Technicians in data centres join transceivers to patch panels with short optical jumpers. The ports stand so close that fingers cannot reach a connector's latches, and cable bundles block the air and the view. They need an OM4 duplex patch cord: two multimode fibres, with an LC duplex connector at each end. It must come out of a full panel without tools or disturbing a neighbour. Transmit and receive sometimes have to be exchanged on site, also by hand. The polished ends must stay clean until use.

It is a mid-priced product, 200,000 cords a year, for indoor racks. The jacket must give little smoke and no halogen in a fire. The maker moulds small plastic parts and assembles cords by hand at benches; it cannot grind ceramics or make fibre cable.

| Need | Target or limit |
|---|---|
| Port (IEC 61754-20) | 6.25 mm pitch, 4.69 mm square openings; mouth up to 12.7 mm from the optical plane |
| Plug, fixed by the port | 4.47 mm square; latch face 8.6 mm behind nose, top 5.05 mm above axis; ferrule 1.249 mm, free tip 10.4 mm ahead of latch face |
| Ferrule force, 0.4 to 0.6 mm back | 5 to 6 N |
| Connector width; height | 14.5; 13.5 mm at most |
| Nose to free cable | 65 mm at most |
| Nose to rearmost point while releasing | 75 mm at most |
| Release | held 50 mm or more behind the nose; up to 20 N and 4 mm; survives 60 N |
| Cable pull; sideways | 70 N; 19.4 N |
| Both fibres' cabling | 2.5 mm across at most |
| Length, tip to tip | 1 m at least |
| Fibre bend inside connector | 25 mm radius at least |
| Loss per connection | 0.3 dB at most |
| Life; temperature | 400 matings; −10 to +60 °C |

**Design reasoning**

Positions are measured back from the plug's nose, heights from the ferrules' axis.

## What the port and the panel demand

The port fixes the front 12 mm. The rest must turn two fibres 6.25 mm apart into one thin cable, carry 70 N past the glass, and release both latches from 50 mm away. At 70 N each plug carries 35 N, plus up to 6 N from its ferrule spring.

## One cable, two plugs

**1. One round 2.0 mm cable.** Two cables side by side within 2.5 mm would be 1.25 mm each, with little room for yarn, and would need two crimps and two boots. One cable with both fibres and aramid yarn needs one of each.

**2. A room where the fibres part.** Each fibre moves sideways by 3.1 mm. An S-bend of 30 mm radius needs √(4 × 30 × 3.1 − 3.1²) = 19 mm. From the end of its guide tube (13.6) to the jacket (37.1) there are 23.5 mm. The room is 7.8 mm wide, 3 mm high, and narrows toward the cable.

**3. Exchange the plugs, not the connector's face.** Turning each plug over would reverse the polarity, but the latches would then point down and the release would have to change sides. Instead the two plugs change places, latches still up. This rules out a glued shell.

**4. Body, lid and sleeve.** The body is the upper shell; the lid closes it from below. A sleeve slides on from behind and covers the lid's front wings and its tail. The wings end at 17.5 and the sleeve starts at 14.4, so it must slide back more than 3.1 mm to free the lid; its second click is at 3.5 mm. The boot, which touches it, must be snapped back as far. Its inside follows the shell's taper, so pushing it home draws the lid shut.

## A spring that suits any port depth

**5. Bought ferrules.** Zirconia ferrules come pressed into brass holders. A 30° cone centres the holder on its seat and a hexagon stops it turning.

**6. The ferrule spring.** Stainless wire of 0.38 mm, 2.8 mm outside, 3.5 active coils: 70,000 × 0.38⁴ / (8 × 2.42³ × 3.5) = 3.7 N/mm. Free length is 4.5 mm and fitted length 3.5 mm, so it gives 5.2 N at 0.4 mm back and 5.9 N at 0.6 mm. The holder meets the rear cap after 1 mm, before the coils close.

**7. A rear cap that snaps in.** Its tubular spigot backs the spring. Two 0.3 mm barbs catch in the housing's side windows, on faces that lean 12° so that a pull draws them deeper. A slit lets the spigot close for assembly. The PTFE guide tube then goes through it and leaves each half at most 0.2 mm to move, less than the barb.

## Releasing two latches from behind

**8. A pull tab.** A finger lever over the latches cannot be reached. A sliding boot could serve as the handle, but it would have to be stiff enough to pull with and soft enough to guard the cable's bend. A separate tab above the boot leaves each with one job. Its grip ribs lie 57 to 61 mm back.

**9. Ramps at 45°.** The latch tips must sink about 2.8 mm. A 30° ramp would need 2.8 / tan 30° = 4.9 mm of pull, over the 4 mm limit. At 45° the tab moves 3 mm. The ramp steepens toward its top by about as much as the latch's turning flattens it, so the tab meets nearly the same slope throughout. The latch turns about 13.5°; its shoulder lies 5.1 mm behind the root, so as a rigid lever it drops 5.1 × sin 13.5° = 1.2 mm.

**10. A button that guides and stops the tab.** Without a hold-down the tab would climb the ramps. An oval button leaves it 0.2 mm of play in height. Its two legs pass through the tab's slot, snap into the body and stop the tab after 3 mm. A small spring between them pushes the tab forward with 0.3 N at rest and 1.2 N when pulled.

## Keeping the pull off the glass

**11. Yarn to post.** An aluminium sleeve clamps the yarn on the body's 3.7 mm post and squeezes the jacket by 0.15 mm. At a post groove the section is π/4 × (3.4² − 2.2²) = 5.3 mm², so 70 N gives 13 MPa. Square keys on the rear caps carry the pull from the shell to the plugs. The barbs bear 41 N / (2 × 0.3 × 1.6 mm²) = 43 MPa, the most heavily loaded contact behind the latch.

**12. A soft boot.** It snaps over the crimp sleeve, tapers from 6.1 to 3.7 mm and has alternating grooves to bend either way. It ends at 50. A boot to 57 would guard more of the cable's bend, but 19.4 N sideways at its tip would load each plug with 19.4 × 48 / 2 = 466 N·mm, over the estimated strength of 430.

## Making it at 200,000 cords a year

- **Plug housings and rear caps (800,000 each):** moulded PPSU, chosen for its toughness in a bending latch. The housing's mould opens sideways to free the gap under the latch. Its gate lies in a 0.15 mm dimple, clear of the port's floor.
- **Body, lid, sleeve (400,000 each):** moulded glass-filled PBT, for stiffness. Body and lid are open trays; the sleeve's core draws out to the front.
- **Pull tab:** moulded polycarbonate, cored under the grip to even out the walls.
- **Guide button:** moulded acetal, whose legs can flex on fitting.
- **Boot; dust caps:** moulded TPE, stripped off its core pin; moulded polypropylene with a tapered bore that grips the ferrule.
- **Crimp sleeve:** turned from soft aluminium, deburred, crimped when fitted.
- **Springs; guide tubes:** coiled stainless wire; extruded PTFE cut to 9 mm.
- **Bought:** ferrules in their holders, adhesive-lined shrink tube, and OM4 cable with a low-smoke, halogen-free jacket.

## Order of assembly

1. Stack rear cap, spring and ferrule unit; snap the housing over them; push in the guide tube from behind.
2. Cut 1.15 m of cable. Thread on boot, shrink tube, crimp sleeve, sleeve and body, then strip the jacket. The post's bore, 2.1 mm at its narrowest, passes over the jacket.
3. Inject epoxy, insert the fibres, cure and cleave.
4. Bring the body forward, lay in both plugs and close the lid. One rear cap at each end is black and marks the same fibre, on opposite sides.
5. Click on the sleeve, spread the yarn, crimp, shrink the tube, push the boot home.
6. Fit the tab over the latch tips, lay in its spring, snap in the button.
7. Polish, inspect, measure the loss and cap.

## Check against the brief

| Target | Verdict |
|---|---|
| Port and plug sizes | Met as drawn. With the ferrule 0.6 mm back, the tab's nose is 13.0 mm from the optical plane, 0.3 mm clear of the deepest mouth |
| Ferrule force | To be tested on each batch of springs: 5.2 to 5.9 N by calculation, only 0.1 N inside the upper limit |
| Width; height | Met: 13 mm; 3.35 + 8.55 = 11.9 mm |
| Nose to free cable | Met: 50 mm |
| Rearmost point while releasing | Met: 65 + 3 = 68 mm |
| Release hold; travel | Hold met: ribs from 57 mm. The tab stops at 3 mm; that every port lets go by then is to be tested |
| Release force | To be tested: estimated 14 N at friction 0.3, but 24 N at 0.4, which would miss; the tab would then need a self-lubricating grade |
| 60 N on the release | To be tested; the tab's slot bears on the button's legs with 60 / (2 × 0.75 × 1.2 mm²) = 33 MPa |
| 70 N cable pull | To be tested, above all at the latches, whose stress at 41 N each must be worked out first |
| 19.4 N sideways | To be tested. From boot tip to barbs, 19.4 × 41 / 2 = 398 N·mm a plug, only 7 % below an estimated strength of 430. Sample cords must confirm the strength, and the loss where the cable bends sharply behind the short boot. If either falls short, the joint at the barbs must be made stronger, to allow a longer boot |
| Cabling; length | Met: 2.0 mm; about 1.1 m |
| Fibre bend | 30 mm at rest. Mated, to be tested: the fibre must slide back into the cable, or it bows more tightly and needs a longer room |
| Polarity by hand | To be tested; the sleeve should let go at about 18 N, to which the boot's snap adds |
| Loss, life, temperature | To be tested |
| Cost | Not costed |

Weak spots and limits:

- The latch root strains by an estimated 2.2 %, more than the 1.8 % I would allow for full spring-back. Its thin part must get longer before the mould is cut; first samples then get 500 cycles.
- On a mated plug I expect a shoulder drop of about 0.95 mm. The brief does not give the port's ledge height, so release must be tried in several ports. If one holds on, the stroke must grow toward the 4 mm allowed.
- A mouth deeper than 12.7 mm must be open above the latches.
- The latch root and the walls beside the housing's bores are near the limit of what the maker's moulding can fill in PPSU. Their filling must be worked out before the mould is cut.
- The caps keep dust off; nothing is sealed.

design.py (build123d, millimetres) builds the pieces and their assembly, and ends with product, the parts list, where each made piece names the folder of its shop programs. Its other words: bodies: what moves as one, the first standing still; joins: how the copies of a body hold; joints: a tree, each at 0 in the pose drawn; stops: copies that meet at the end of a range; followers: pushed along until they touch; springs: their two ends; cables: drawn only; order: each copy with the way it comes from, and how far; show: about six seconds of the product at work; set: formed after fitting; limbs: a latch, tab or flap that bends as part of its piece; yearly: how many are made in a year; spec: the ratings, loads, sizes and flows of such a product; tools: tool points with their payload.

FILE: design.py
"""OM4 LC duplex uniboot patch cord, sold as 1 m (1.1 from tip to tip), with a pull tab at each end.

Pieces lie along X: x = 0 is the plug's nose, z = 0 the plane of the ferrules, and the latches point up.
Pulling a tab 3 mm, with about 14 N, cams both latch shoulders down 1.1 mm; a spring under its oval draws it forward again.
To reverse the polarity, sleeve and boot click back 3.5 mm, the lid lifts out of the underside, and the two plugs change places.
"""
from math import cos, radians, sin, tan

from build123d import *


# LC duplex plug, IEC 61754-20
PITCH = 6.25
FRAME, FRAME_R, FRAME_X = 4.47, 0.4, -12.1
NOSE_D, NOSE_X = 3.1, -3.4
CATCH_X, SHOULDER_Z, ROOT_Z = -8.6, 5.05, 3.4
SHOULDER_W, ROOT_W, BEAM_W = 4.3, 3.3, 2.3
FERRULE_D, FERRULE_L, TIP_X, HOLDER_X = 1.249, 6.4, 1.8, -3.15
MATED = 0.5

ROOT_X, SLIT_X, ROOT_T, HINGE_X, HEEL, LATCH_ANGLE = -1.1, -2.1, 0.65, -3.5, (-4, 2.45), 13.5
RAMP_FOOT, RAMP_TOP, RAMP_ANGLE, KNEE, LATCH_END = (-12.4, 5.5), (-14.7, 8.55), 45, (-13.1, 4.55), -15.2
TIP_W, STROKE = 1.6, 3
WINDOW_X, WINDOW_L, WINDOW_H = -8.9, 1, 1.7
GATE_X, GATE_D, GATE_DEPTH = -7, 1.4, 0.15  # a dimple, which keeps the gate's scar off the port's floor

# Inside the plug
HEX, CONE_D, CONE_ANGLE, THROAT_D, FLANGE_X = 2.5, 1.8, 30, 2.2, -5.1
TAIL_D, TAIL_X, FLOAT = 1.9, -7.6, 1
SEAT_X, TAIL_BORE, TUBE_D, TUBE_BORE, TUBE_L = TIP_X - FERRULE_L, 0.55, 0.6, 0.3, 9
WIRE, SPRING_D, COILS, SPRING_FREE = 0.38, 2.8, 3.5, 4.5  # 5 to 6 N when mated, in a port of any allowed depth
BORE_D, BORE_X, SLIT_ROOT, SLIT_MOUTH = 2.95, FLANGE_X + 0.05, 0.4, 1  # the hexagon stays in its socket over the whole float
SPIGOT_X, HOOK_ANGLE, CLICK = TAIL_X - FLOAT, 12, 0.1  # CLICK: the room that the barbs need to spring in
SPRING_L = FLANGE_X - SPIGOT_X
NECK_D, NECK_X, KEY_X = 3.3, -16.1, -17.3
PASSAGE = [(SPIGOT_X, 0.65), (FRAME_X, 0.75), (KEY_X, 1.2)]  # x, diameter
BARB, PLAY, FIT, DRAFT = 0.3, 0.15, 0.05, 0.6  # PLAY where moulded pieces pass, FIT where they locate; both sides together

# Body and lid: stations (x, width, height, corner radius) of the wedge that they form
BODY_X, WING_X, LID_X, ROOM_X, REAR_X = -13.8, -17.5, -27.5, -29, -30
WEDGE = [(BODY_X, 11.2, 5, 0.5), (-25, 11, 4.8, 0.5), (REAR_X, 6, 4.7, 0.5)]
PAD_FRONT, PAD_REAR, PAD_W, PAD_R, TONGUE_W = -15, -24.6, 9, 2, 3.8
ROOM_W, ROOM_END_W, ROOM_H, PEG_L, PEG_W, PEG_H = 7.8, 3, 1.5, 2, 1.2, 1.2
HUB_D, POST_D, POST_X, POST_BORE, POST_GROOVES = 4.5, 3.7, -36.8, 2.1, 3  # the bore passes over the jacket

# Sleeve
SLEEVE_X, SLEEVE_W, SLEEVE_H, BOOT_X = -14.4, 13, 6.7, -32.5
SLEEVE_OUTSIDE = [(-25, SLEEVE_W, SLEEVE_H, 1.4), (-26.5, 12.9, SLEEVE_H, 1.4), (-28, 12.2, SLEEVE_H, 1.5), (-29.5, 10.8, 6.6, 1.8),
                  (-31, 8.8, 6.5, 2.3), (BOOT_X, 6.3, 6.2, 2.9)]
LIP_W, LIP_Z = 0.4, -2.2
DETENT, DETENT_ANGLE, SLIDE = 0.3, 25, 3.5  # lets go at about 18 N

# Crimp, boot and cable
CABLE_D, FIBRE_D, JACKET_X, JACKET_GRIP = 2.0, 0.25, POST_X - 0.3, 0.15
CRIMP_X, CRIMP_D, CRIMP_STEP, CRIMP_LEAD, CRIMP_TAIL_D, CRIMP_END = -33.2, 4.4, -37.6, 0.3, 2.6, -40
SHRINK_WALL, SHRINK_END = 0.3, -44
BOOT_D, BOOT_TIP_D, BOOT_END = 6.1, 3.7, -50  # a longer boot would give a sideways pull too much leverage on the plugs
LEAD_END = -57  # the cable lies straight up to here
GROOVE_X, GROOVE_PITCH, GROOVES, GROOVE_W, GROOVE_DEPTH = -41.6, 1.75, 5, 0.45, 0.3

# Pull tab and its oval guide
TAB_FRONT, TAB_W, TAB_HEAD_X, TAB_END = -11.8, 10.6, -26.3, -65
TAB_UNDER, TAB_TOP, BAR_TOP, LEDGE_Z = 3.5, 5.65, 7, 4.7  # the crossbar rises with the latch tips
TAB_NOSE_Z, WAIST = 5.7, (-38.5, 3, 4.5)  # the waist: x, underside, top
NECK_W, GRIP_W, GRIP_X, GRIP_TOP = 4, 6.2, -55, 5
RIB_X, RIB_PITCH, RIBS = -57.3, 1.1, 4
DISH_X, DISH_L, DISH_W, DISH_DEPTH = -59.5, 8, 4, 0.3
OVAL_X, OVAL_Z, OVAL_L, OVAL_W, OVAL_T, FIELD_DEPTH = -22, 4.75, 9, 4.6, 1.0, 0.25
GUIDE_W, LEGS_W, LEG_L, LEG_T = 3.5, 3, 3.4, 0.75
TAB_WIRE, TAB_SPRING_D, TAB_COILS, TAB_SPRING_FREE, TAB_SPRING_L = 0.16, 1.2, 18, 8.2, 7  # 0.3 N at rest, 1.2 N pulled
STOP_X, TAB_SPRING_Z = OVAL_X - LEG_L / 2 - FIT, OVAL_Z - (TAB_SPRING_D + FIT) / 2

# Dust cap
CAP_D, CAP_FLANGE_D, CAP_FRONT, CAP_REAR = 3.0, 4.7, 4.3, -1.6
CAP_MOUTH, CAP_BORE = 1.4, 1.05  # a taper with room to spare: the cap goes on until it grips

COIL_START, COIL_STEP = 195, 20
LOW = 1.1
COIL = [(59.5, 2.2), (63.5, 4.6), (63, 5.6), (60, 5.6), (57.5, 5.6), (55.5, 5.6), (54.5, 5.8), (54.5, 6), (56.5, 5.8), (61, 4.6), (66, 3.6),
        (69, 3.2), (71, 2.6), (70.5, 1.6), (68, LOW), (65.5, 1.5), (64.5, 2.5), (64, 3.1), (64.5, 3.1), (67.5, 2), (70.5, LOW), (72.5, LOW),
        *((r, LOW) for r in (70.5, 64.5, 59, 56.5, 57, 60.5, 65, 68, 69, 68, 65.5, 63, 62, 62, 63)),
        (65, 1.5), (66.5, 2.9), (67, 3.3), (66, 3.3), (63, 3.8), (60, 5)]
ENDS = {"A": Pos(-6, -68.2, 6) * Rot(Z=-44) * Rot(Y=-3.5) * Rot(X=-12),
        "B": Pos(81.6, 7.1, 10) * Rot(Z=-40.5) * Rot(Y=-2) * Rot(X=-151.5)}

SEAT = NECK_D + FIT
HINGE_Z, SEATS_W, FOOT_Z = ROOT_Z - ROOT_T / 2, PITCH + SEAT, ROOM_H - 0.8
PLUG_Y = (-PITCH / 2, PITCH / 2)


def across(x):
    """The plane square to the axis at x; its own x is the piece's y."""
    return Plane.YZ.offset(x)


def turned(points, mode=Mode.ADD):
    """Revolves an outline of (x, diameter) about the X axis, into the part being built."""
    return revolve(Face(Wire.make_polygon([(x, d / 2) for x, d in points])), Axis.X, mode=mode)


def both_sides(half):
    """An outline that is symmetric about the axis, given by its half on the +y side."""
    return Face(Wire.make_polygon([*half, *[(x, -y) for x, y in half[::-1]]]))


def stations(rows):
    """Rounded sections across the axis, to loft through. Their sides lean in from z = 0, for draft."""
    faces = []
    for x, w, h, r in rows:
        edge = (w - taper(h / 2, 1)) / 2
        face = Face(Wire.make_polygon([(w / 2, 0), (edge, h / 2), (-edge, h / 2), (-w / 2, 0), (-edge, -h / 2), (edge, -h / 2)]))
        faces.append(across(x) * face.fillet_2d(r, [v for v in face.vertices() if abs(v.Y) > 1]))
    return faces


def cone_x(d):
    """Where the holder's cone, and so its seat, has the diameter d."""
    return HOLDER_X - (d - CONE_D) / 2 / tan(radians(CONE_ANGLE))


def taper(length, angle=DRAFT):
    """What a width or diameter gains by draft over a length."""
    return 2 * abs(length) * tan(radians(angle))


def bore_d(x):
    """The housing's rear bore, which takes the spring and the rear cap's spigot."""
    return BORE_D + taper(x - BORE_X)


def catch_x(y):
    """The catch face of window and barb. It leans back toward the outside, so that a pull draws the barb in deeper."""
    return WINDOW_X - WINDOW_L / 2 + (FRAME / 2 - y) * tan(radians(HOOK_ANGLE))


def make_plug_housing():
    top, under, window = FRAME / 2, ROOT_Z - ROOT_T, WINDOW_X + WINDOW_L / 2
    ramp = [(-6.3, 4.1), (-7.7, SHOULDER_Z), (CATCH_X, SHOULDER_Z)]
    with BuildPart() as plug:
        with BuildSketch(across(0)):
            RectangleRounded(FRAME, FRAME, FRAME_R)
        extrude(amount=FRAME_X)
        fillet(plug.faces().sort_by(Axis.X)[-1].edges(), 0.3)
        # Latch: a thin, wide root that bends, a stiff beam, and a hollow release ramp that keeps its slope to the tab as it sinks
        with BuildSketch(Plane.XZ) as side:
            with BuildLine():
                Polyline((HINGE_X, ROOT_Z), (ROOT_X, ROOT_Z), (ROOT_X, top), (SLIT_X, top))
                ThreePointArc((SLIT_X, top), (SLIT_X + (under - top) / 2, (top + under) / 2), (SLIT_X, under))
                Polyline((SLIT_X, under), (HINGE_X, under), HEEL, KNEE, (LATCH_END, 6.9), (LATCH_END + 0.2, 8.35), RAMP_TOP)
                TangentArc(RAMP_FOOT, RAMP_TOP, tangent=(-1, tan(radians(RAMP_ANGLE))))
                Polyline(RAMP_FOOT, *ramp[::-1], (HINGE_X, ROOT_Z))
            make_face()
            fillet(side.vertices().group_by(Axis.X)[-1].sort_by(Axis.Y)[-1], 0.25)
        extrude(amount=BEAM_W / 2, both=True)
        with BuildSketch(Plane.XZ):
            add(side.sketch_local)
            split(bisect_by=across(CATCH_X))
        extrude(amount=ROOT_W / 2, both=True)
        with BuildSketch(Plane.XZ):
            Polygon(*ramp, (CATCH_X, 4.4), align=None)
        extrude(amount=SHOULDER_W / 2, both=True)
        with BuildSketch(Plane.XY.offset(HINGE_Z)):
            Polygon((KNEE[0], BEAM_W / 2), (LATCH_END, BEAM_W / 2), (LATCH_END, TIP_W / 2), align=None)
            mirror(about=Plane.XZ)
        extrude(amount=RAMP_TOP[1], dir=(0, 0, 1), mode=Mode.SUBTRACT)
        # Nose bore, conical seat, hexagon and rear bore
        turned([(0, 0), (0, NOSE_D + 0.04), (NOSE_X, NOSE_D - 0.04), (NOSE_X, THROAT_D), (cone_x(THROAT_D), THROAT_D), (cone_x(HEX), HEX),
                (cone_x(HEX), 0)], Mode.SUBTRACT)
        with BuildSketch(across(cone_x(HEX))):
            RegularPolygon(HEX / 2 + FIT, 6, major_radius=False)
            Circle(BORE_D / 2, mode=Mode.INTERSECT)
        extrude(amount=BORE_X - cone_x(HEX), mode=Mode.SUBTRACT)
        turned([(BORE_X, 0), (BORE_X, BORE_D), (FRAME_X, bore_d(FRAME_X)), (FRAME_X, 0)], Mode.SUBTRACT)
        # Windows for the rear cap's barbs, and the gate's dimple
        with BuildSketch():
            Polygon((window, 1), (window, top), (catch_x(top), top), (catch_x(1), 1), align=None)
            mirror(about=Plane.XZ)
        extrude(amount=WINDOW_H / 2, both=True, mode=Mode.SUBTRACT)
        with Locations((GATE_X, 0, GATE_DEPTH - top)):
            Cone(GATE_D / 2 + 2 * GATE_DEPTH, GATE_D / 2, GATE_DEPTH, align=(Align.CENTER, Align.CENTER, Align.MAX), mode=Mode.SUBTRACT)
    return plug.part


def make_rear_cap():
    tip_d, crest = bore_d(SPIGOT_X) - FIT, bore_d(WINDOW_X) / 2 + BARB
    front, rear = FRAME_X - CLICK, BODY_X + FIT
    with BuildPart() as cap:
        # Two hooked barbs on a tubular spigot, which fills the bore, backs the spring and stops the holder
        with BuildSketch():
            Polygon((SPIGOT_X, 1), (SPIGOT_X, crest), (catch_x(crest), crest), (catch_x(1), 1), align=None)
            mirror(about=Plane.XZ)
        extrude(amount=WINDOW_H / 2 - FIT, both=True)
        turned([(SPIGOT_X, 0), (SPIGOT_X, tip_d), (catch_x(crest) + 0.15, 2 * crest), (front, 2 * crest), (front, 0)], Mode.INTERSECT)
        turned([(SPIGOT_X, 0), (SPIGOT_X, tip_d), (front, bore_d(front) - FIT), (front, 0)])
        # A narrow slit lets them snap in; the guide tube, which goes in afterwards, keeps it open
        with BuildSketch() as slit:
            add(both_sides([(front, SLIT_ROOT / 2), (SPIGOT_X, SLIT_MOUTH / 2)]))
            fillet(slit.vertices().group_by(Axis.X)[0], SLIT_ROOT / 2)
        extrude(amount=FRAME, both=True, mode=Mode.SUBTRACT)
        with BuildSketch(across(front)):
            RectangleRounded(FRAME, FRAME, FRAME_R)
        extrude(amount=rear - front)
        # Neck, square key and the fibre's passage
        turned([(rear, 0), (rear, NECK_D), (NECK_X, NECK_D), (NECK_X, 0)])
        with BuildSketch(across(NECK_X)):
            RectangleRounded(NECK_D, NECK_D, 0.2)
        extrude(amount=KEY_X - NECK_X)
        turned([(SPIGOT_X, 0), *PASSAGE, (KEY_X, 0)], Mode.SUBTRACT)
    return cap.part


def make_ferrule():
    with BuildPart() as ferrule:  # fibre and epoxy fill its 0.13 bore, and its tip is polished to a dome
        turned([(TIP_X, 0), (TIP_X, 0.75), (TIP_X - 0.4, FERRULE_D), (SEAT_X, FERRULE_D), (SEAT_X, 0)])
    return ferrule.part


def make_ferrule_holder():  # the flange that the ferrule comes pressed into
    with BuildPart() as holder:
        with BuildSketch(across(HOLDER_X)):
            RegularPolygon(HEX / 2, 6, major_radius=False)
        extrude(amount=TAIL_X - HOLDER_X)
        turned([(HOLDER_X, FERRULE_D), (HOLDER_X, CONE_D), (cone_x(SPRING_D), SPRING_D), (FLANGE_X, SPRING_D), (FLANGE_X, TAIL_D), (TAIL_X, TAIL_D),
                (TAIL_X, TUBE_D + 0.3), (TAIL_X + 0.4, TAIL_BORE), (SEAT_X, TAIL_BORE), (SEAT_X, FERRULE_D)], Mode.INTERSECT)
    return holder.part


def make_guide_tube():
    with BuildPart() as tube:
        with BuildSketch(across(SEAT_X)):
            Circle(TUBE_D / 2)
            Circle(TUBE_BORE / 2, mode=Mode.SUBTRACT)
        extrude(amount=-TUBE_L)
    return tube.part


def coil(d, wire, length):
    with BuildPart() as spring:
        with BuildSketch():
            Circle(d / 2)
            Circle(d / 2 - wire, mode=Mode.SUBTRACT)
        extrude(amount=length)
    return spring.part


def make_spring():
    return coil(SPRING_D, WIRE, SPRING_L)


def make_tab_spring():
    return coil(TAB_SPRING_D, TAB_WIRE, TAB_SPRING_L)


def make_dust_cap():
    rim, floor = CAP_FRONT - 0.6, TIP_X + 1.5
    with BuildPart() as cap:
        turned([(CAP_FRONT, 0), (CAP_FRONT, CAP_FLANGE_D), (rim, CAP_FLANGE_D), (rim - 0.8, CAP_D), (CAP_REAR + 0.2, CAP_D - 0.1),
                (CAP_REAR, CAP_D - 0.4), (CAP_REAR, CAP_MOUTH + 0.3), (CAP_REAR + 0.4, CAP_MOUTH), (floor, CAP_BORE), (floor, 0)])
        fillet(cap.faces().sort_by(Axis.X)[-1].edges(), 0.2)
    return cap.part


def pad(gap=0, front=PAD_FRONT):
    """The outline of the pads and, with a gap, of the sleeve's cut-outs."""
    face = both_sides([(PAD_REAR - gap, PAD_W / 2 + gap), (front, PAD_W / 2 + gap)])
    return face.fillet_2d(PAD_R, face.vertices().group_by(Axis.X)[0])


def detents(shift=0):
    """The sleeve's two teeth and the upper pad's notches. Both flanks slope, so that a hand clicks the sleeve to and fro."""
    tip, run = PAD_W / 2 - DETENT, 2 * DETENT / tan(radians(DETENT_ANGLE))
    tooth = [(SLEEVE_X + run, tip + 2 * DETENT), (PAD_FRONT - run, tip + 2 * DETENT), (PAD_FRONT, tip), (SLEEVE_X, tip)]
    return [Face(Wire.make_polygon([(x - shift, side * y) for x, y in tooth])) for side in (1, -1)]


def room(gap=0):
    """The outline of the room in which the fibres part and bow, at 30 mm radius or more."""
    return both_sides([(ROOM_X - gap, ROOM_END_W / 2 + gap), (PAD_REAR, ROOM_W / 2 + gap), (KEY_X, ROOM_W / 2 + gap)])


def wedge():
    """Body and lid as one, with the grooves for the sleeve's lips, both pads, and the seats of the plugs' necks and keys."""
    with BuildPart() as shell:
        loft(stations(WEDGE), ruled=True)
        with BuildSketch(across(BODY_X)):
            with Locations(*[(side * (PAD_W + LIP_W + 2 * PLAY) / 2, LIP_Z + FIT) for side in (1, -1)]):
                Rectangle(LIP_W + 2 * PLAY, 1, align=(Align.CENTER, Align.MAX))
        extrude(amount=REAR_X - BODY_X, mode=Mode.SUBTRACT)
        with BuildSketch():
            add(pad())
            with Locations((PAD_FRONT, 0)):
                Rectangle(2 * (SLEEVE_X - PAD_FRONT), TONGUE_W)
        extrude(amount=SLEEVE_H / 2, dir=(0, 0, -1))
        # Upper pad, seats and key pockets
        with BuildSketch():
            add(pad())
            add(detents() + detents(SLIDE), mode=Mode.SUBTRACT)
        extrude(amount=SLEEVE_H / 2, dir=(0, 0, 1))
        with BuildSketch(across(BODY_X)):
            with GridLocations(PITCH, 0, 2, 1):
                Circle(SEAT / 2)
        extrude(amount=NECK_X - BODY_X, mode=Mode.SUBTRACT)
        with Locations(*[(NECK_X, y) for y in PLUG_Y]):
            Box(NECK_X - WING_X, SEAT, SEAT, align=(Align.MAX, Align.CENTER, Align.CENTER), mode=Mode.SUBTRACT)
    return shell.part


def lid_share(gap=0):
    """The lid's share of the wedge: the lower half of the seats, and a floor that passes through the sleeve's cut-out."""
    side = PAD_W / 2 + gap
    with BuildPart() as share:
        with Locations((WING_X - gap, 0)):
            Box(SLEEVE_H, SLEEVE_W, SLEEVE_H, align=(Align.MIN, Align.CENTER, Align.MAX))
        with BuildSketch(Plane.XY.offset(-ROOM_H)):
            add(both_sides([(LID_X - gap, side - PAD_R), (PAD_REAR, side), (NECK_X, side)]))
        extrude(amount=SLEEVE_H, dir=(0, 0, -1))
    return share.part


def peg(gap=0):
    """The key between the seats, by which the lid takes its half of the plugs' pull."""
    with BuildPart() as key:
        with BuildSketch():
            with Locations(((BODY_X + KEY_X) / 2, 0)):
                SlotOverall(PEG_L + gap, PEG_W + gap)
        extrude(amount=PEG_H + 4 * gap)
    return key.part


def make_body():
    slot = LEG_T + BARB + FIT
    with BuildPart() as body:
        add(wedge())
        add([lid_share(PLAY / 2), peg(FIT)], mode=Mode.SUBTRACT)
        # Room, hub and ribbed crimp post
        turned([(REAR_X, 0), (REAR_X, HUB_D), (BOOT_X, HUB_D), (BOOT_X, POST_D), (POST_X + 0.4, POST_D), (POST_X, POST_D - 0.4), (POST_X, 0)])
        for x in (POST_X + 1 + k for k in range(POST_GROOVES)):
            turned([(x + 0.25, POST_D), (x, POST_D - 0.3), (x - 0.25, POST_D)], Mode.SUBTRACT)
        extrude(Pos(Z=ROOM_H) * room(), SLEEVE_H, dir=(0, 0, -1), mode=Mode.SUBTRACT)
        turned([(ROOM_X, 0), (ROOM_X, POST_BORE), (POST_X, POST_BORE + taper(POST_X - ROOM_X)), (POST_X, 0)], Mode.SUBTRACT)
        # The tab's stop, which also backs its spring, and two slots for the button's legs
        with Locations((PAD_REAR, 0, SLEEVE_H / 2)):
            Box(STOP_X - PAD_REAR, GUIDE_W, OVAL_Z - SLEEVE_H / 2, align=(Align.MIN, Align.CENTER, Align.MIN))
        with Locations((OVAL_X, 0)):
            with GridLocations(0, LEGS_W + FIT - slot, 1, 2):
                Box(LEG_L + 2 * FIT, slot, SLEEVE_H, mode=Mode.SUBTRACT)
    return body.part


def make_lid():
    with BuildPart() as lid:
        add(wedge())
        add(lid_share(), mode=Mode.INTERSECT)
        extrude(Pos(Z=-ROOM_H) * room(), SLEEVE_H, dir=(0, 0, 1), mode=Mode.SUBTRACT)
        add(peg())
    return lid.part

def make_guide_button():
    leg = LEGS_W / 2
    with BuildPart() as button:
        with BuildSketch(Plane.XY.offset(OVAL_Z)):
            Ellipse(OVAL_L / 2, OVAL_W / 2)
        extrude(amount=OVAL_T)
        # Sunk field with a raised double arrow, the way the tab slides
        with BuildSketch(Plane.XY.offset(OVAL_Z + OVAL_T)):
            Ellipse(OVAL_L / 2 - 0.8, OVAL_W / 2 - 0.6)
            for turn in (0, 180):
                Polygon((0, -0.4), (1.2, -0.4), (1.2, -1.1), (3.3, 0), (1.2, 1.1), (1.2, 0.4), (0, 0.4), rotation=turn, align=None, mode=Mode.SUBTRACT)
        extrude(amount=-FIELD_DEPTH, mode=Mode.SUBTRACT)
        # Two broad legs pass through the tab and stop it, flank its spring, and snap into the body
        with BuildSketch(Plane.YZ):
            Polygon((leg - LEG_T, OVAL_Z), (leg - LEG_T, ROOM_H), (leg - LEG_T + 0.1, FOOT_Z), (leg - 0.05, FOOT_Z), (leg + BARB, ROOM_H - 0.15), (leg + BARB, ROOM_H),
                    (leg, ROOM_H), (leg, OVAL_Z), align=None)
            mirror(about=Plane.YZ)
        extrude(amount=LEG_L / 2, both=True)
    return button.part

def sleeve_room():
    """The wedge's own taper, so that the sleeve draws the lid shut, less the two lips that hook into its grooves."""
    with BuildPart() as inside:
        loft(stations([(x, w + FIT, h + FIT, r) for x, w, h, r in WEDGE]), ruled=True)
        extrude(inside.faces().sort_by(Axis.X)[0], PLAY)
        turned([(REAR_X, 0), (REAR_X, HUB_D + PLAY + 0.05), (BOOT_X, HUB_D + PLAY), (BOOT_X, 0)])
        with BuildSketch(across(BODY_X)):
            with Locations(*[(side * (PAD_W + LIP_W + PLAY) / 2, LIP_Z) for side in (1, -1)]):
                Rectangle(LIP_W, 1, align=(Align.CENTER, Align.MAX))
        extrude(amount=REAR_X - BODY_X, mode=Mode.SUBTRACT)
    return inside.part


def make_sleeve():
    with BuildPart() as sleeve:
        loft(stations(SLEEVE_OUTSIDE))
        extrude(stations(SLEEVE_OUTSIDE)[0], amount=SLEEVE_X - SLEEVE_OUTSIDE[0][0], dir=(1, 0, 0))
        add(sleeve_room(), mode=Mode.SUBTRACT)
        # U-shaped cut-outs for the pads; the upper one has the teeth at its mouth
        extrude(pad(PLAY / 2, SLEEVE_X), SLEEVE_H, dir=(0, 0, -1), mode=Mode.SUBTRACT)
        with BuildSketch():
            add(pad(PLAY / 2, SLEEVE_X))
            add(detents(), mode=Mode.SUBTRACT)
        extrude(amount=SLEEVE_H, dir=(0, 0, 1), mode=Mode.SUBTRACT)
    return sleeve.part


def latch_windows():
    """The tab's two windows, in which the latch tips rise and sink. Their front edges are the cams."""
    (bar_x, bar_z), rear, swing = RAMP_FOOT, LATCH_END - 0.6, 0.5  # a tip swings back as it sinks
    with BuildPart() as windows:
        with BuildSketch(Plane.XZ):
            Polygon((TAB_FRONT, TAB_UNDER), (TAB_FRONT, bar_z), RAMP_FOOT, (bar_x - 1.05, BAR_TOP), (rear, BAR_TOP), (rear - swing, TAB_UNDER), align=None)
        extrude(amount=TAB_W / 2, both=True)
        with BuildSketch():
            for y in PLUG_Y:
                add(Pos(0, y) * both_sides([(rear - swing, (TIP_W + PLAY) / 2), (KNEE[0], BEAM_W / 2 + 0.1), (TAB_FRONT, BEAM_W / 2 + 0.1)]))
        extrude(amount=BAR_TOP, dir=(0, 0, 1), mode=Mode.INTERSECT)
    return windows.part


def make_pull_tab():
    windows, (waist_x, waist_under, waist_top) = latch_windows(), WAIST
    with BuildPart() as tab:
        # From above: head, neck and grip
        with BuildSketch() as plan:
            add(both_sides([(0, TAB_W / 2), (TAB_HEAD_X + 1, TAB_W / 2), (TAB_HEAD_X - 1.2, NECK_W / 2), (-40, NECK_W / 2),
                            (-50, 2.6), (GRIP_X + 1, GRIP_W / 2), (TAB_END - 1, GRIP_W / 2)]))
            fillet(plan.vertices().filter_by_position(Axis.X, TAB_END, TAB_FRONT), 2.5)
        extrude(amount=2 * BAR_TOP)
        # From the side: crossbar, head, a neck that follows the boot, and the grip
        with BuildSketch(Plane.XZ) as side:
            Polygon((TAB_FRONT, TAB_NOSE_Z), (TAB_FRONT - 0.1, BAR_TOP), (-15.7, BAR_TOP), (-18, TAB_TOP), (TAB_HEAD_X, TAB_TOP), (waist_x, waist_top),
                    (GRIP_X, GRIP_TOP), (TAB_END, 4.6), (TAB_END, 1.4), (GRIP_X, 1.85), (waist_x, waist_under), (BOOT_X, TAB_UNDER),
                    (-14.8, TAB_UNDER), (-12.8, 4.4), align=None)
            fillet(side.vertices().filter_by_position(Axis.X, TAB_HEAD_X - 1, TAB_FRONT - 0.5), 1.5)
            fillet(side.vertices().group_by(Axis.X)[0] + side.vertices().sort_by(Axis.X)[-2:], 0.45)
        extrude(amount=TAB_W, both=True, mode=Mode.INTERSECT)
        flanks = [face for face in tab.faces() if abs(face.normal_at().Y) > 0.1]
        fillet([e for e in tab.edges() if sum(e in face.edges() for face in flanks) == 1], 0.35)
        add(windows, mode=Mode.SUBTRACT)
        with Locations((TAB_FRONT, 0, BAR_TOP)):
            Box(1, 3.2, BAR_TOP, mode=Mode.SUBTRACT)
        # Oval recess for the button; under it the slot that guides and stops the tab, and the seat of its spring
        with BuildSketch(Plane.XY.offset(LEDGE_Z)):
            with Locations((OVAL_X, 0), (OVAL_X + STROKE, 0)):
                Ellipse(OVAL_L / 2 + 0.1, OVAL_W / 2 + 0.1)
            with Locations((OVAL_X + STROKE / 2, 0)):
                Rectangle(STROKE, OVAL_W + 0.2)
        extrude(amount=BAR_TOP, mode=Mode.SUBTRACT)
        with BuildSketch():
            add(both_sides([(PAD_REAR, GUIDE_W / 2 + 0.1), (OVAL_X + LEG_L / 2 + STROKE, GUIDE_W / 2 + 0.1)]))
            add(both_sides([(STOP_X, (TAB_SPRING_D + PLAY) / 2), (STOP_X + TAB_SPRING_L, (TAB_SPRING_D + PLAY) / 2)]))
        extrude(amount=BAR_TOP, dir=(0, 0, 1), mode=Mode.SUBTRACT)
        # A shallow dish for the thumb
        with BuildSketch(Plane((GRIP_X, 0, GRIP_TOP - DISH_DEPTH), x_dir=(25, 0, 1), z_dir=(-1, 0, 25))):
            with Locations((DISH_X - GRIP_X, 0)):
                SlotOverall(DISH_L - 1, DISH_W - 1)
        extrude(amount=2 * DISH_DEPTH, taper=-60, mode=Mode.SUBTRACT)
        # Finger grooves in both sides of the grip
        with BuildSketch():
            with Locations((RIB_X - RIB_PITCH * (RIBS - 1) / 2, 0)):
                with GridLocations(RIB_PITCH, GRIP_W, RIBS, 2):
                    SlotOverall(1.1, 0.6, rotation=90)
                with GridLocations(0, GRIP_W, 1, 2):
                    Rectangle(RIB_PITCH * (RIBS - 1), 0.4)
        extrude(amount=BAR_TOP, mode=Mode.SUBTRACT)
        # Coring under the grip
        with BuildSketch():
            with Locations((-54.5, 0)):
                SlotOverall(18, 2.4)
        extrude(amount=3.3, taper=1, mode=Mode.SUBTRACT)
    return tab.part


def make_crimp_sleeve():  # as crimped
    with BuildPart() as crimp:
        turned([(CRIMP_X, POST_D), (CRIMP_X, CRIMP_D), (CRIMP_STEP + CRIMP_LEAD, CRIMP_D), (CRIMP_STEP, CRIMP_D - 2 * CRIMP_LEAD),
                (CRIMP_STEP, CRIMP_TAIL_D), (CRIMP_END, CRIMP_TAIL_D), (CRIMP_END, CABLE_D - JACKET_GRIP), (POST_X - 0.5, CABLE_D - JACKET_GRIP), (POST_X, POST_D)])
    return crimp.part


def make_shrink_tube():  # as shrunk
    inside = [(CRIMP_STEP, CRIMP_TAIL_D), (CRIMP_END, CRIMP_TAIL_D), (CRIMP_END - 1, CABLE_D), (SHRINK_END, CABLE_D)]
    with BuildPart() as tube:
        turned(inside + [(x, d + 2 * SHRINK_WALL) for x, d in inside[::-1]])
    return tube.part


def boot_d(x):
    return BOOT_D + (BOOT_TIP_D - BOOT_D) * (x - BOOT_X) / (BOOT_END - BOOT_X)


def make_boot():
    room = 2 * SHRINK_WALL + 0.05
    with BuildPart() as boot:
        # The bore, with a ramped lip in its mouth that snaps over the crimp sleeve
        turned([(BOOT_X, BOOT_D), (BOOT_END, BOOT_TIP_D), (BOOT_END, CABLE_D), (SHRINK_END - 1, CABLE_D + 0.2), (SHRINK_END, CABLE_D + room),
                (CRIMP_END - 1, CABLE_D + room + 0.1), (CRIMP_END, CRIMP_TAIL_D + room), (CRIMP_STEP, CRIMP_TAIL_D + room + 0.05), (CRIMP_STEP, CRIMP_D),
                (CRIMP_X, CRIMP_D), (CRIMP_X + 0.15, POST_D), (CRIMP_X + 0.35, POST_D), (BOOT_X, CRIMP_D + 0.1)])
        # Flex grooves: pairs in the sides take turns with pairs above and below
        for k in range(2 * GROOVES - 1):
            x = GROOVE_X - k * GROOVE_PITCH / 2
            with BuildSketch(across(x)):
                Circle(BOOT_D / 2)
                Circle(boot_d(x) / 2 - GROOVE_DEPTH, mode=Mode.SUBTRACT)
                Rectangle(0.6 * boot_d(x), BOOT_D + 1, mode=Mode.INTERSECT if k % 2 else Mode.SUBTRACT)
            extrude(amount=GROOVE_W / 2, both=True, mode=Mode.SUBTRACT)
    return boot.part


def at(place, x, y=0, z=0):
    return tuple((place * Pos(x, y, z)).position)


def way(place, x, y=0, z=0):
    return tuple((place * Pos(x, y, z)).position - place.position)


def cable_path():
    a, b = ENDS.values()
    turns = [radians(COIL_START - k * COIL_STEP) for k in range(len(COIL))]
    with BuildLine() as path:
        Line(at(a, JACKET_X), at(a, LEAD_END))
        Spline(at(a, LEAD_END), *[(r * cos(t), r * sin(t), z) for (r, z), t in zip(COIL, turns)], at(b, LEAD_END),
               tangents=[way(a, -1), way(b, 1)], tangent_scalars=[1, 1])
        Line(at(b, LEAD_END), at(b, JACKET_X))
    return path.wire()


def make_cable():
    path = cable_path()
    with BuildPart() as cable:
        with BuildSketch(Plane(path @ 0, z_dir=path % 0)):
            Circle(CABLE_D / 2)
        sweep(path=path)
    return cable.part


# The four plugs: end, side, place. The black rear cap marks one fibre, so it changes sides from end to end.
PLUGS = [(end, y, place * Pos(0, y, 0)) for end, place in ENDS.items() for y in PLUG_Y]
SPOTS = [spot for _, _, spot in PLUGS]

if __name__ == "__main__":
    housing, rear_cap, ferrule, holder = make_plug_housing(), make_rear_cap(), make_ferrule(), make_ferrule_holder()
    guide_tube, spring, dust_cap = make_guide_tube(), make_spring(), make_dust_cap()
    body, lid, button, sleeve, tab = make_body(), make_lid(), make_guide_button(), make_sleeve(), make_pull_tab()
    tab_spring, crimp, shrink, boot = make_tab_spring(), make_crimp_sleeve(), make_shrink_tube(), make_boot()
    assembly = Compound(children=[
        *[end * body for end in ENDS.values()],  # Body
        *[end * lid for end in ENDS.values()],  # Lid
        *[end * sleeve for end in ENDS.values()],  # Sleeve
        *[end * tab for end in ENDS.values()],  # Pull tab
        *[end * Pos(OVAL_X, 0, 0) * button for end in ENDS.values()],  # Guide button
        *[end * Pos(STOP_X, 0, TAB_SPRING_Z) * Rot(Y=90) * tab_spring for end in ENDS.values()],  # Tab spring
        *[end * crimp for end in ENDS.values()],  # Crimp sleeve
        *[end * shrink for end in ENDS.values()],  # Shrink tube
        *[end * boot for end in ENDS.values()],  # Boot
        *[spot * housing for spot in SPOTS],  # Plug housing
        *[spot * rear_cap for spot in SPOTS[::3]],  # Black rear cap
        *[spot * rear_cap for spot in SPOTS[1:3]],  # Magenta rear cap
        *[spot * ferrule for spot in SPOTS],  # Ferrule
        *[spot * holder for spot in SPOTS],  # Ferrule holder
        *[spot * guide_tube for spot in SPOTS],  # Guide tube
        *[spot * Pos(SPIGOT_X, 0, 0) * Rot(Y=90) * spring for spot in SPOTS],  # Spring
        *[spot * dust_cap for spot in SPOTS],  # Dust cap
        make_cable(),  # Cable-1
    ])


MAGENTA, WHITE = "#9c2c55 plastic", "#e6e7e6 plastic"
FERRULE_UNIT = "LC multimode ferrule 1.249, pressed into its hexagon flange"
REAR_CAPS = ["Black rear cap-1", "Magenta rear cap-1", "Magenta rear cap-2", "Black rear cap-2"]
bodies, joins, joints, stops, limbs, followers, springs, order = {"cord": []}, [], [], [], [], [], [], []
cables, fitting = [], [{"put": ["Cable-1"]}]

for n, ((end, y, spot), rear_cap) in enumerate(zip(PLUGS, REAR_CAPS), 1):
    plug, holder, ferrule, tab = f"Plug housing-{n}", f"Ferrule holder-{n}", f"ferrule {n}", f"Pull tab-{(n + 1) // 2}"
    front, back = way(spot, 1), way(spot, -1)
    bodies |= {ferrule: [holder, f"Ferrule-{n}", f"Guide tube-{n}"], f"cap {n}": [f"Dust cap-{n}"]}
    joins += [[f"Guide tube-{n}", holder, "press"], [rear_cap, plug, "snap"]]
    joints += [{"name": ferrule, "type": "slide", "on": "cord", "moves": ferrule, "at": at(spot, FLANGE_X), "axis": back, "range": [0, FLOAT]},
               {"name": f"cap {n}", "type": "slide", "on": ferrule, "moves": f"cap {n}", "at": at(spot, 0), "axis": front, "range": [0, 8], "loose": True,
                "holds_by": [f"Dust cap-{n}", f"Ferrule-{n}"]}]
    stops += [{"joint": ferrule, "at": 0, "between": [holder, plug]}, {"joint": ferrule, "at": FLOAT, "between": [holder, rear_cap]}]
    springs += [{"copy": f"Spring-{n}", "from": ["cord", at(spot, SPIGOT_X)], "to": [ferrule, at(spot, FLANGE_X)]}]
    limbs += [{"name": f"latch {n}", "of": plug, "box": [[LATCH_END - 0.5, -FRAME / 2, FRAME / 2 + 0.2], [HINGE_X, FRAME / 2, RAMP_TOP[1] + 0.5]],
               "at": at(spot, HINGE_X, 0, HINGE_Z), "axis": way(spot, 0, -1), "range": [0, LATCH_ANGLE]}]
    followers += [{"joint": f"latch {n}", "between": [f"latch {n}", tab], "toward": -1}]
    cables += [{"d": FIBRE_D, "finish": "clear", "through": [
        ["cord", at(ENDS[end], JACKET_X, y / 20), front], [ferrule, at(spot, SEAT_X - TUBE_L), front], [ferrule, at(spot, SEAT_X), front]]}]
    # The fibre is then glued into the finished plug, and its tip polished
    order += [{"group": f"plug {n}", "steps": [{"put": [rear_cap]}, {"put": [f"Spring-{n}"], "from": front, "travel": 6},
                                               {"put": [holder, f"Ferrule-{n}"], "from": front, "travel": 12}, {"put": [plug], "from": front, "travel": 16},
                                               {"put": [f"Guide tube-{n}"], "from": back, "travel": 14}]}]

for n, (end, place) in enumerate(ENDS.items(), 1):
    body, lid, tab, crimp, sleeve, spring = (f"{name}-{n}" for name in ("Body", "Lid", "Pull tab", "Crimp sleeve", "Sleeve", "Tab spring"))
    front, back, up, pair = way(place, 1), way(place, -1), way(place, 0, 0, 1), (2 * n - 1, 2 * n)
    bodies[f"tab {end}"] = [tab]
    joins += [[crimp, body, "crimp"], [crimp, "Cable-1", "crimp"], [f"Shrink tube-{n}", crimp, "press"], [sleeve, body, "snap"],
              [f"Boot-{n}", crimp, "snap"], [f"Guide button-{n}", body, "snap"]]
    joints += [{"name": f"tab {end}", "type": "slide", "on": "cord", "moves": f"tab {end}", "at": at(place, OVAL_X, 0, LEDGE_Z), "axis": back, "range": [0, STROKE]}]
    stops += [{"joint": f"tab {end}", "at": 0, "between": [tab, body]}, {"joint": f"tab {end}", "at": STROKE, "between": [tab, f"Guide button-{n}"]}]
    springs += [{"copy": spring, "from": ["cord", at(place, STOP_X, 0, TAB_SPRING_Z)], "to": [f"tab {end}", at(place, STOP_X + TAB_SPRING_L, 0, TAB_SPRING_Z)]}]
    order += [{"group": f"end {end}", "steps": [
        {"put": [body]}, {"put": [f"@plug {k}" for k in pair], "path": [way(place, 0, 0, -SEAT / 2 - 0.1), way(place, 8)]},
        {"put": [lid], "from": way(place, 0, 0, -1), "travel": 8}]}]
    fitting += [*({"put": [copy], "from": front, "travel": 26} for copy in (f"Boot-{n}", f"Shrink tube-{n}", crimp, sleeve, f"@end {end}")),
                *({"put": [copy], "from": up, "travel": 8} for copy in (tab, spring, f"Guide button-{n}")),
                {"put": [f"Dust cap-{k}" for k in pair], "from": front, "travel": 6}]

product = {
    "name": "OM4 LC duplex uniboot patch cord",
    "yearly": 200000,
    "pieces": {
        "Plug housing": {"folder": "plug_housing", "material": "PPSU", "finish": MAGENTA},
        "Black rear cap": {"folder": "rear_cap", "material": "PPSU", "finish": "black plastic"},
        "Magenta rear cap": {"folder": "rear_cap", "material": "PPSU", "finish": MAGENTA},
        "Ferrule": {"bought": FERRULE_UNIT, "material": "zirconia", "finish": "white ceramic", "grams": 0.05},
        "Ferrule holder": {"bought": FERRULE_UNIT, "material": "brass C360", "finish": "nickel", "grams": 0.12},
        "Guide tube": {"folder": "guide_tube", "material": "PTFE", "finish": WHITE},
        "Spring": {"folder": "spring", "material": "stainless steel 304", "finish": "stainless steel"},
        "Dust cap": {"folder": "dust_cap", "material": "PP", "finish": WHITE},
        "Body": {"folder": "body", "material": "PBT-GF30 V0", "finish": MAGENTA},
        "Lid": {"folder": "lid", "material": "PBT-GF30 V0", "finish": MAGENTA},
        "Guide button": {"folder": "guide_button", "material": "acetal (POM)", "finish": MAGENTA},
        "Sleeve": {"folder": "sleeve", "material": "PBT-GF30 V0", "finish": WHITE},
        "Pull tab": {"folder": "pull_tab", "material": "PC V0", "finish": WHITE},
        "Tab spring": {"folder": "tab_spring", "material": "stainless steel 304", "finish": "stainless steel"},
        "Crimp sleeve": {"folder": "crimp_sleeve", "material": "aluminium 6061-T4", "finish": "aluminium", "set": True},
        "Shrink tube": {"bought": "adhesive-lined heat-shrink tube 3.2 / 1.6 x 6.4", "material": "polyolefin", "finish": WHITE, "grams": 0.01},
        "Cable": {"bought": "OM4 bend-insensitive duplex fibre cable 2.0, LSZH, aramid yarn, cut to 1.15 m and stripped", "finish": "#b83f77 plastic", "grams": 4,
                  "material": "TPE"},
        "Boot": {"folder": "boot", "material": "TPE", "finish": WHITE},
    },
    "bodies": bodies, "joins": joins, "joints": joints, "stops": stops, "limbs": limbs, "followers": followers,
    "springs": springs, "cables": cables,
    "order": order + fitting,
    "show": [{"move": {f"cap {n}": 8 for n in range(1, 5)}, "seconds": 1.2},
             {"move": {f"ferrule {n}": MATED for n in range(1, 5)}, "seconds": 0.8},
             {"move": {"tab A": STROKE, "tab B": STROKE}, "seconds": 1.2},
             {"move": {f"ferrule {n}": 0 for n in range(1, 5)}, "seconds": 0.6},
             {"move": {"tab A": 0, "tab B": 0}, "seconds": 1},
             {"move": {f"cap {n}": 0 for n in range(1, 5)}, "seconds": 1.2}],
    "spec": {"mates": [["Plug housing-1", "LC duplex plug"], ["Plug housing-3", "LC duplex plug"]],
             "swap": {"pull": way(ENDS["A"], -1), "grip": "Pull tab-1", "release": "tab A", "tools": False},
             "work": [{"drive": "tab A", "by": "finger", "out": "latch 1", "travel": 12}],
             "loads": [{"on": "Crimp sleeve-1", "newtons": 70, "way": way(ENDS["A"], -1)},  # cable retention, which the two plugs share
                       {"on": "Crimp sleeve-1", "newtons": 19.4, "way": way(ENDS["A"], 0, 0, -1)},  # the same, at right angles
                       {"on": "Plug housing-1", "newtons": 35, "way": way(ENDS["A"], 1), "at": at(SPOTS[0], CATCH_X, 0, SHOULDER_Z - 0.3)},
                       {"joint": "tab A", "newtons": 60}],  # a hand's full pull against the stop
             "grams": 12},
}
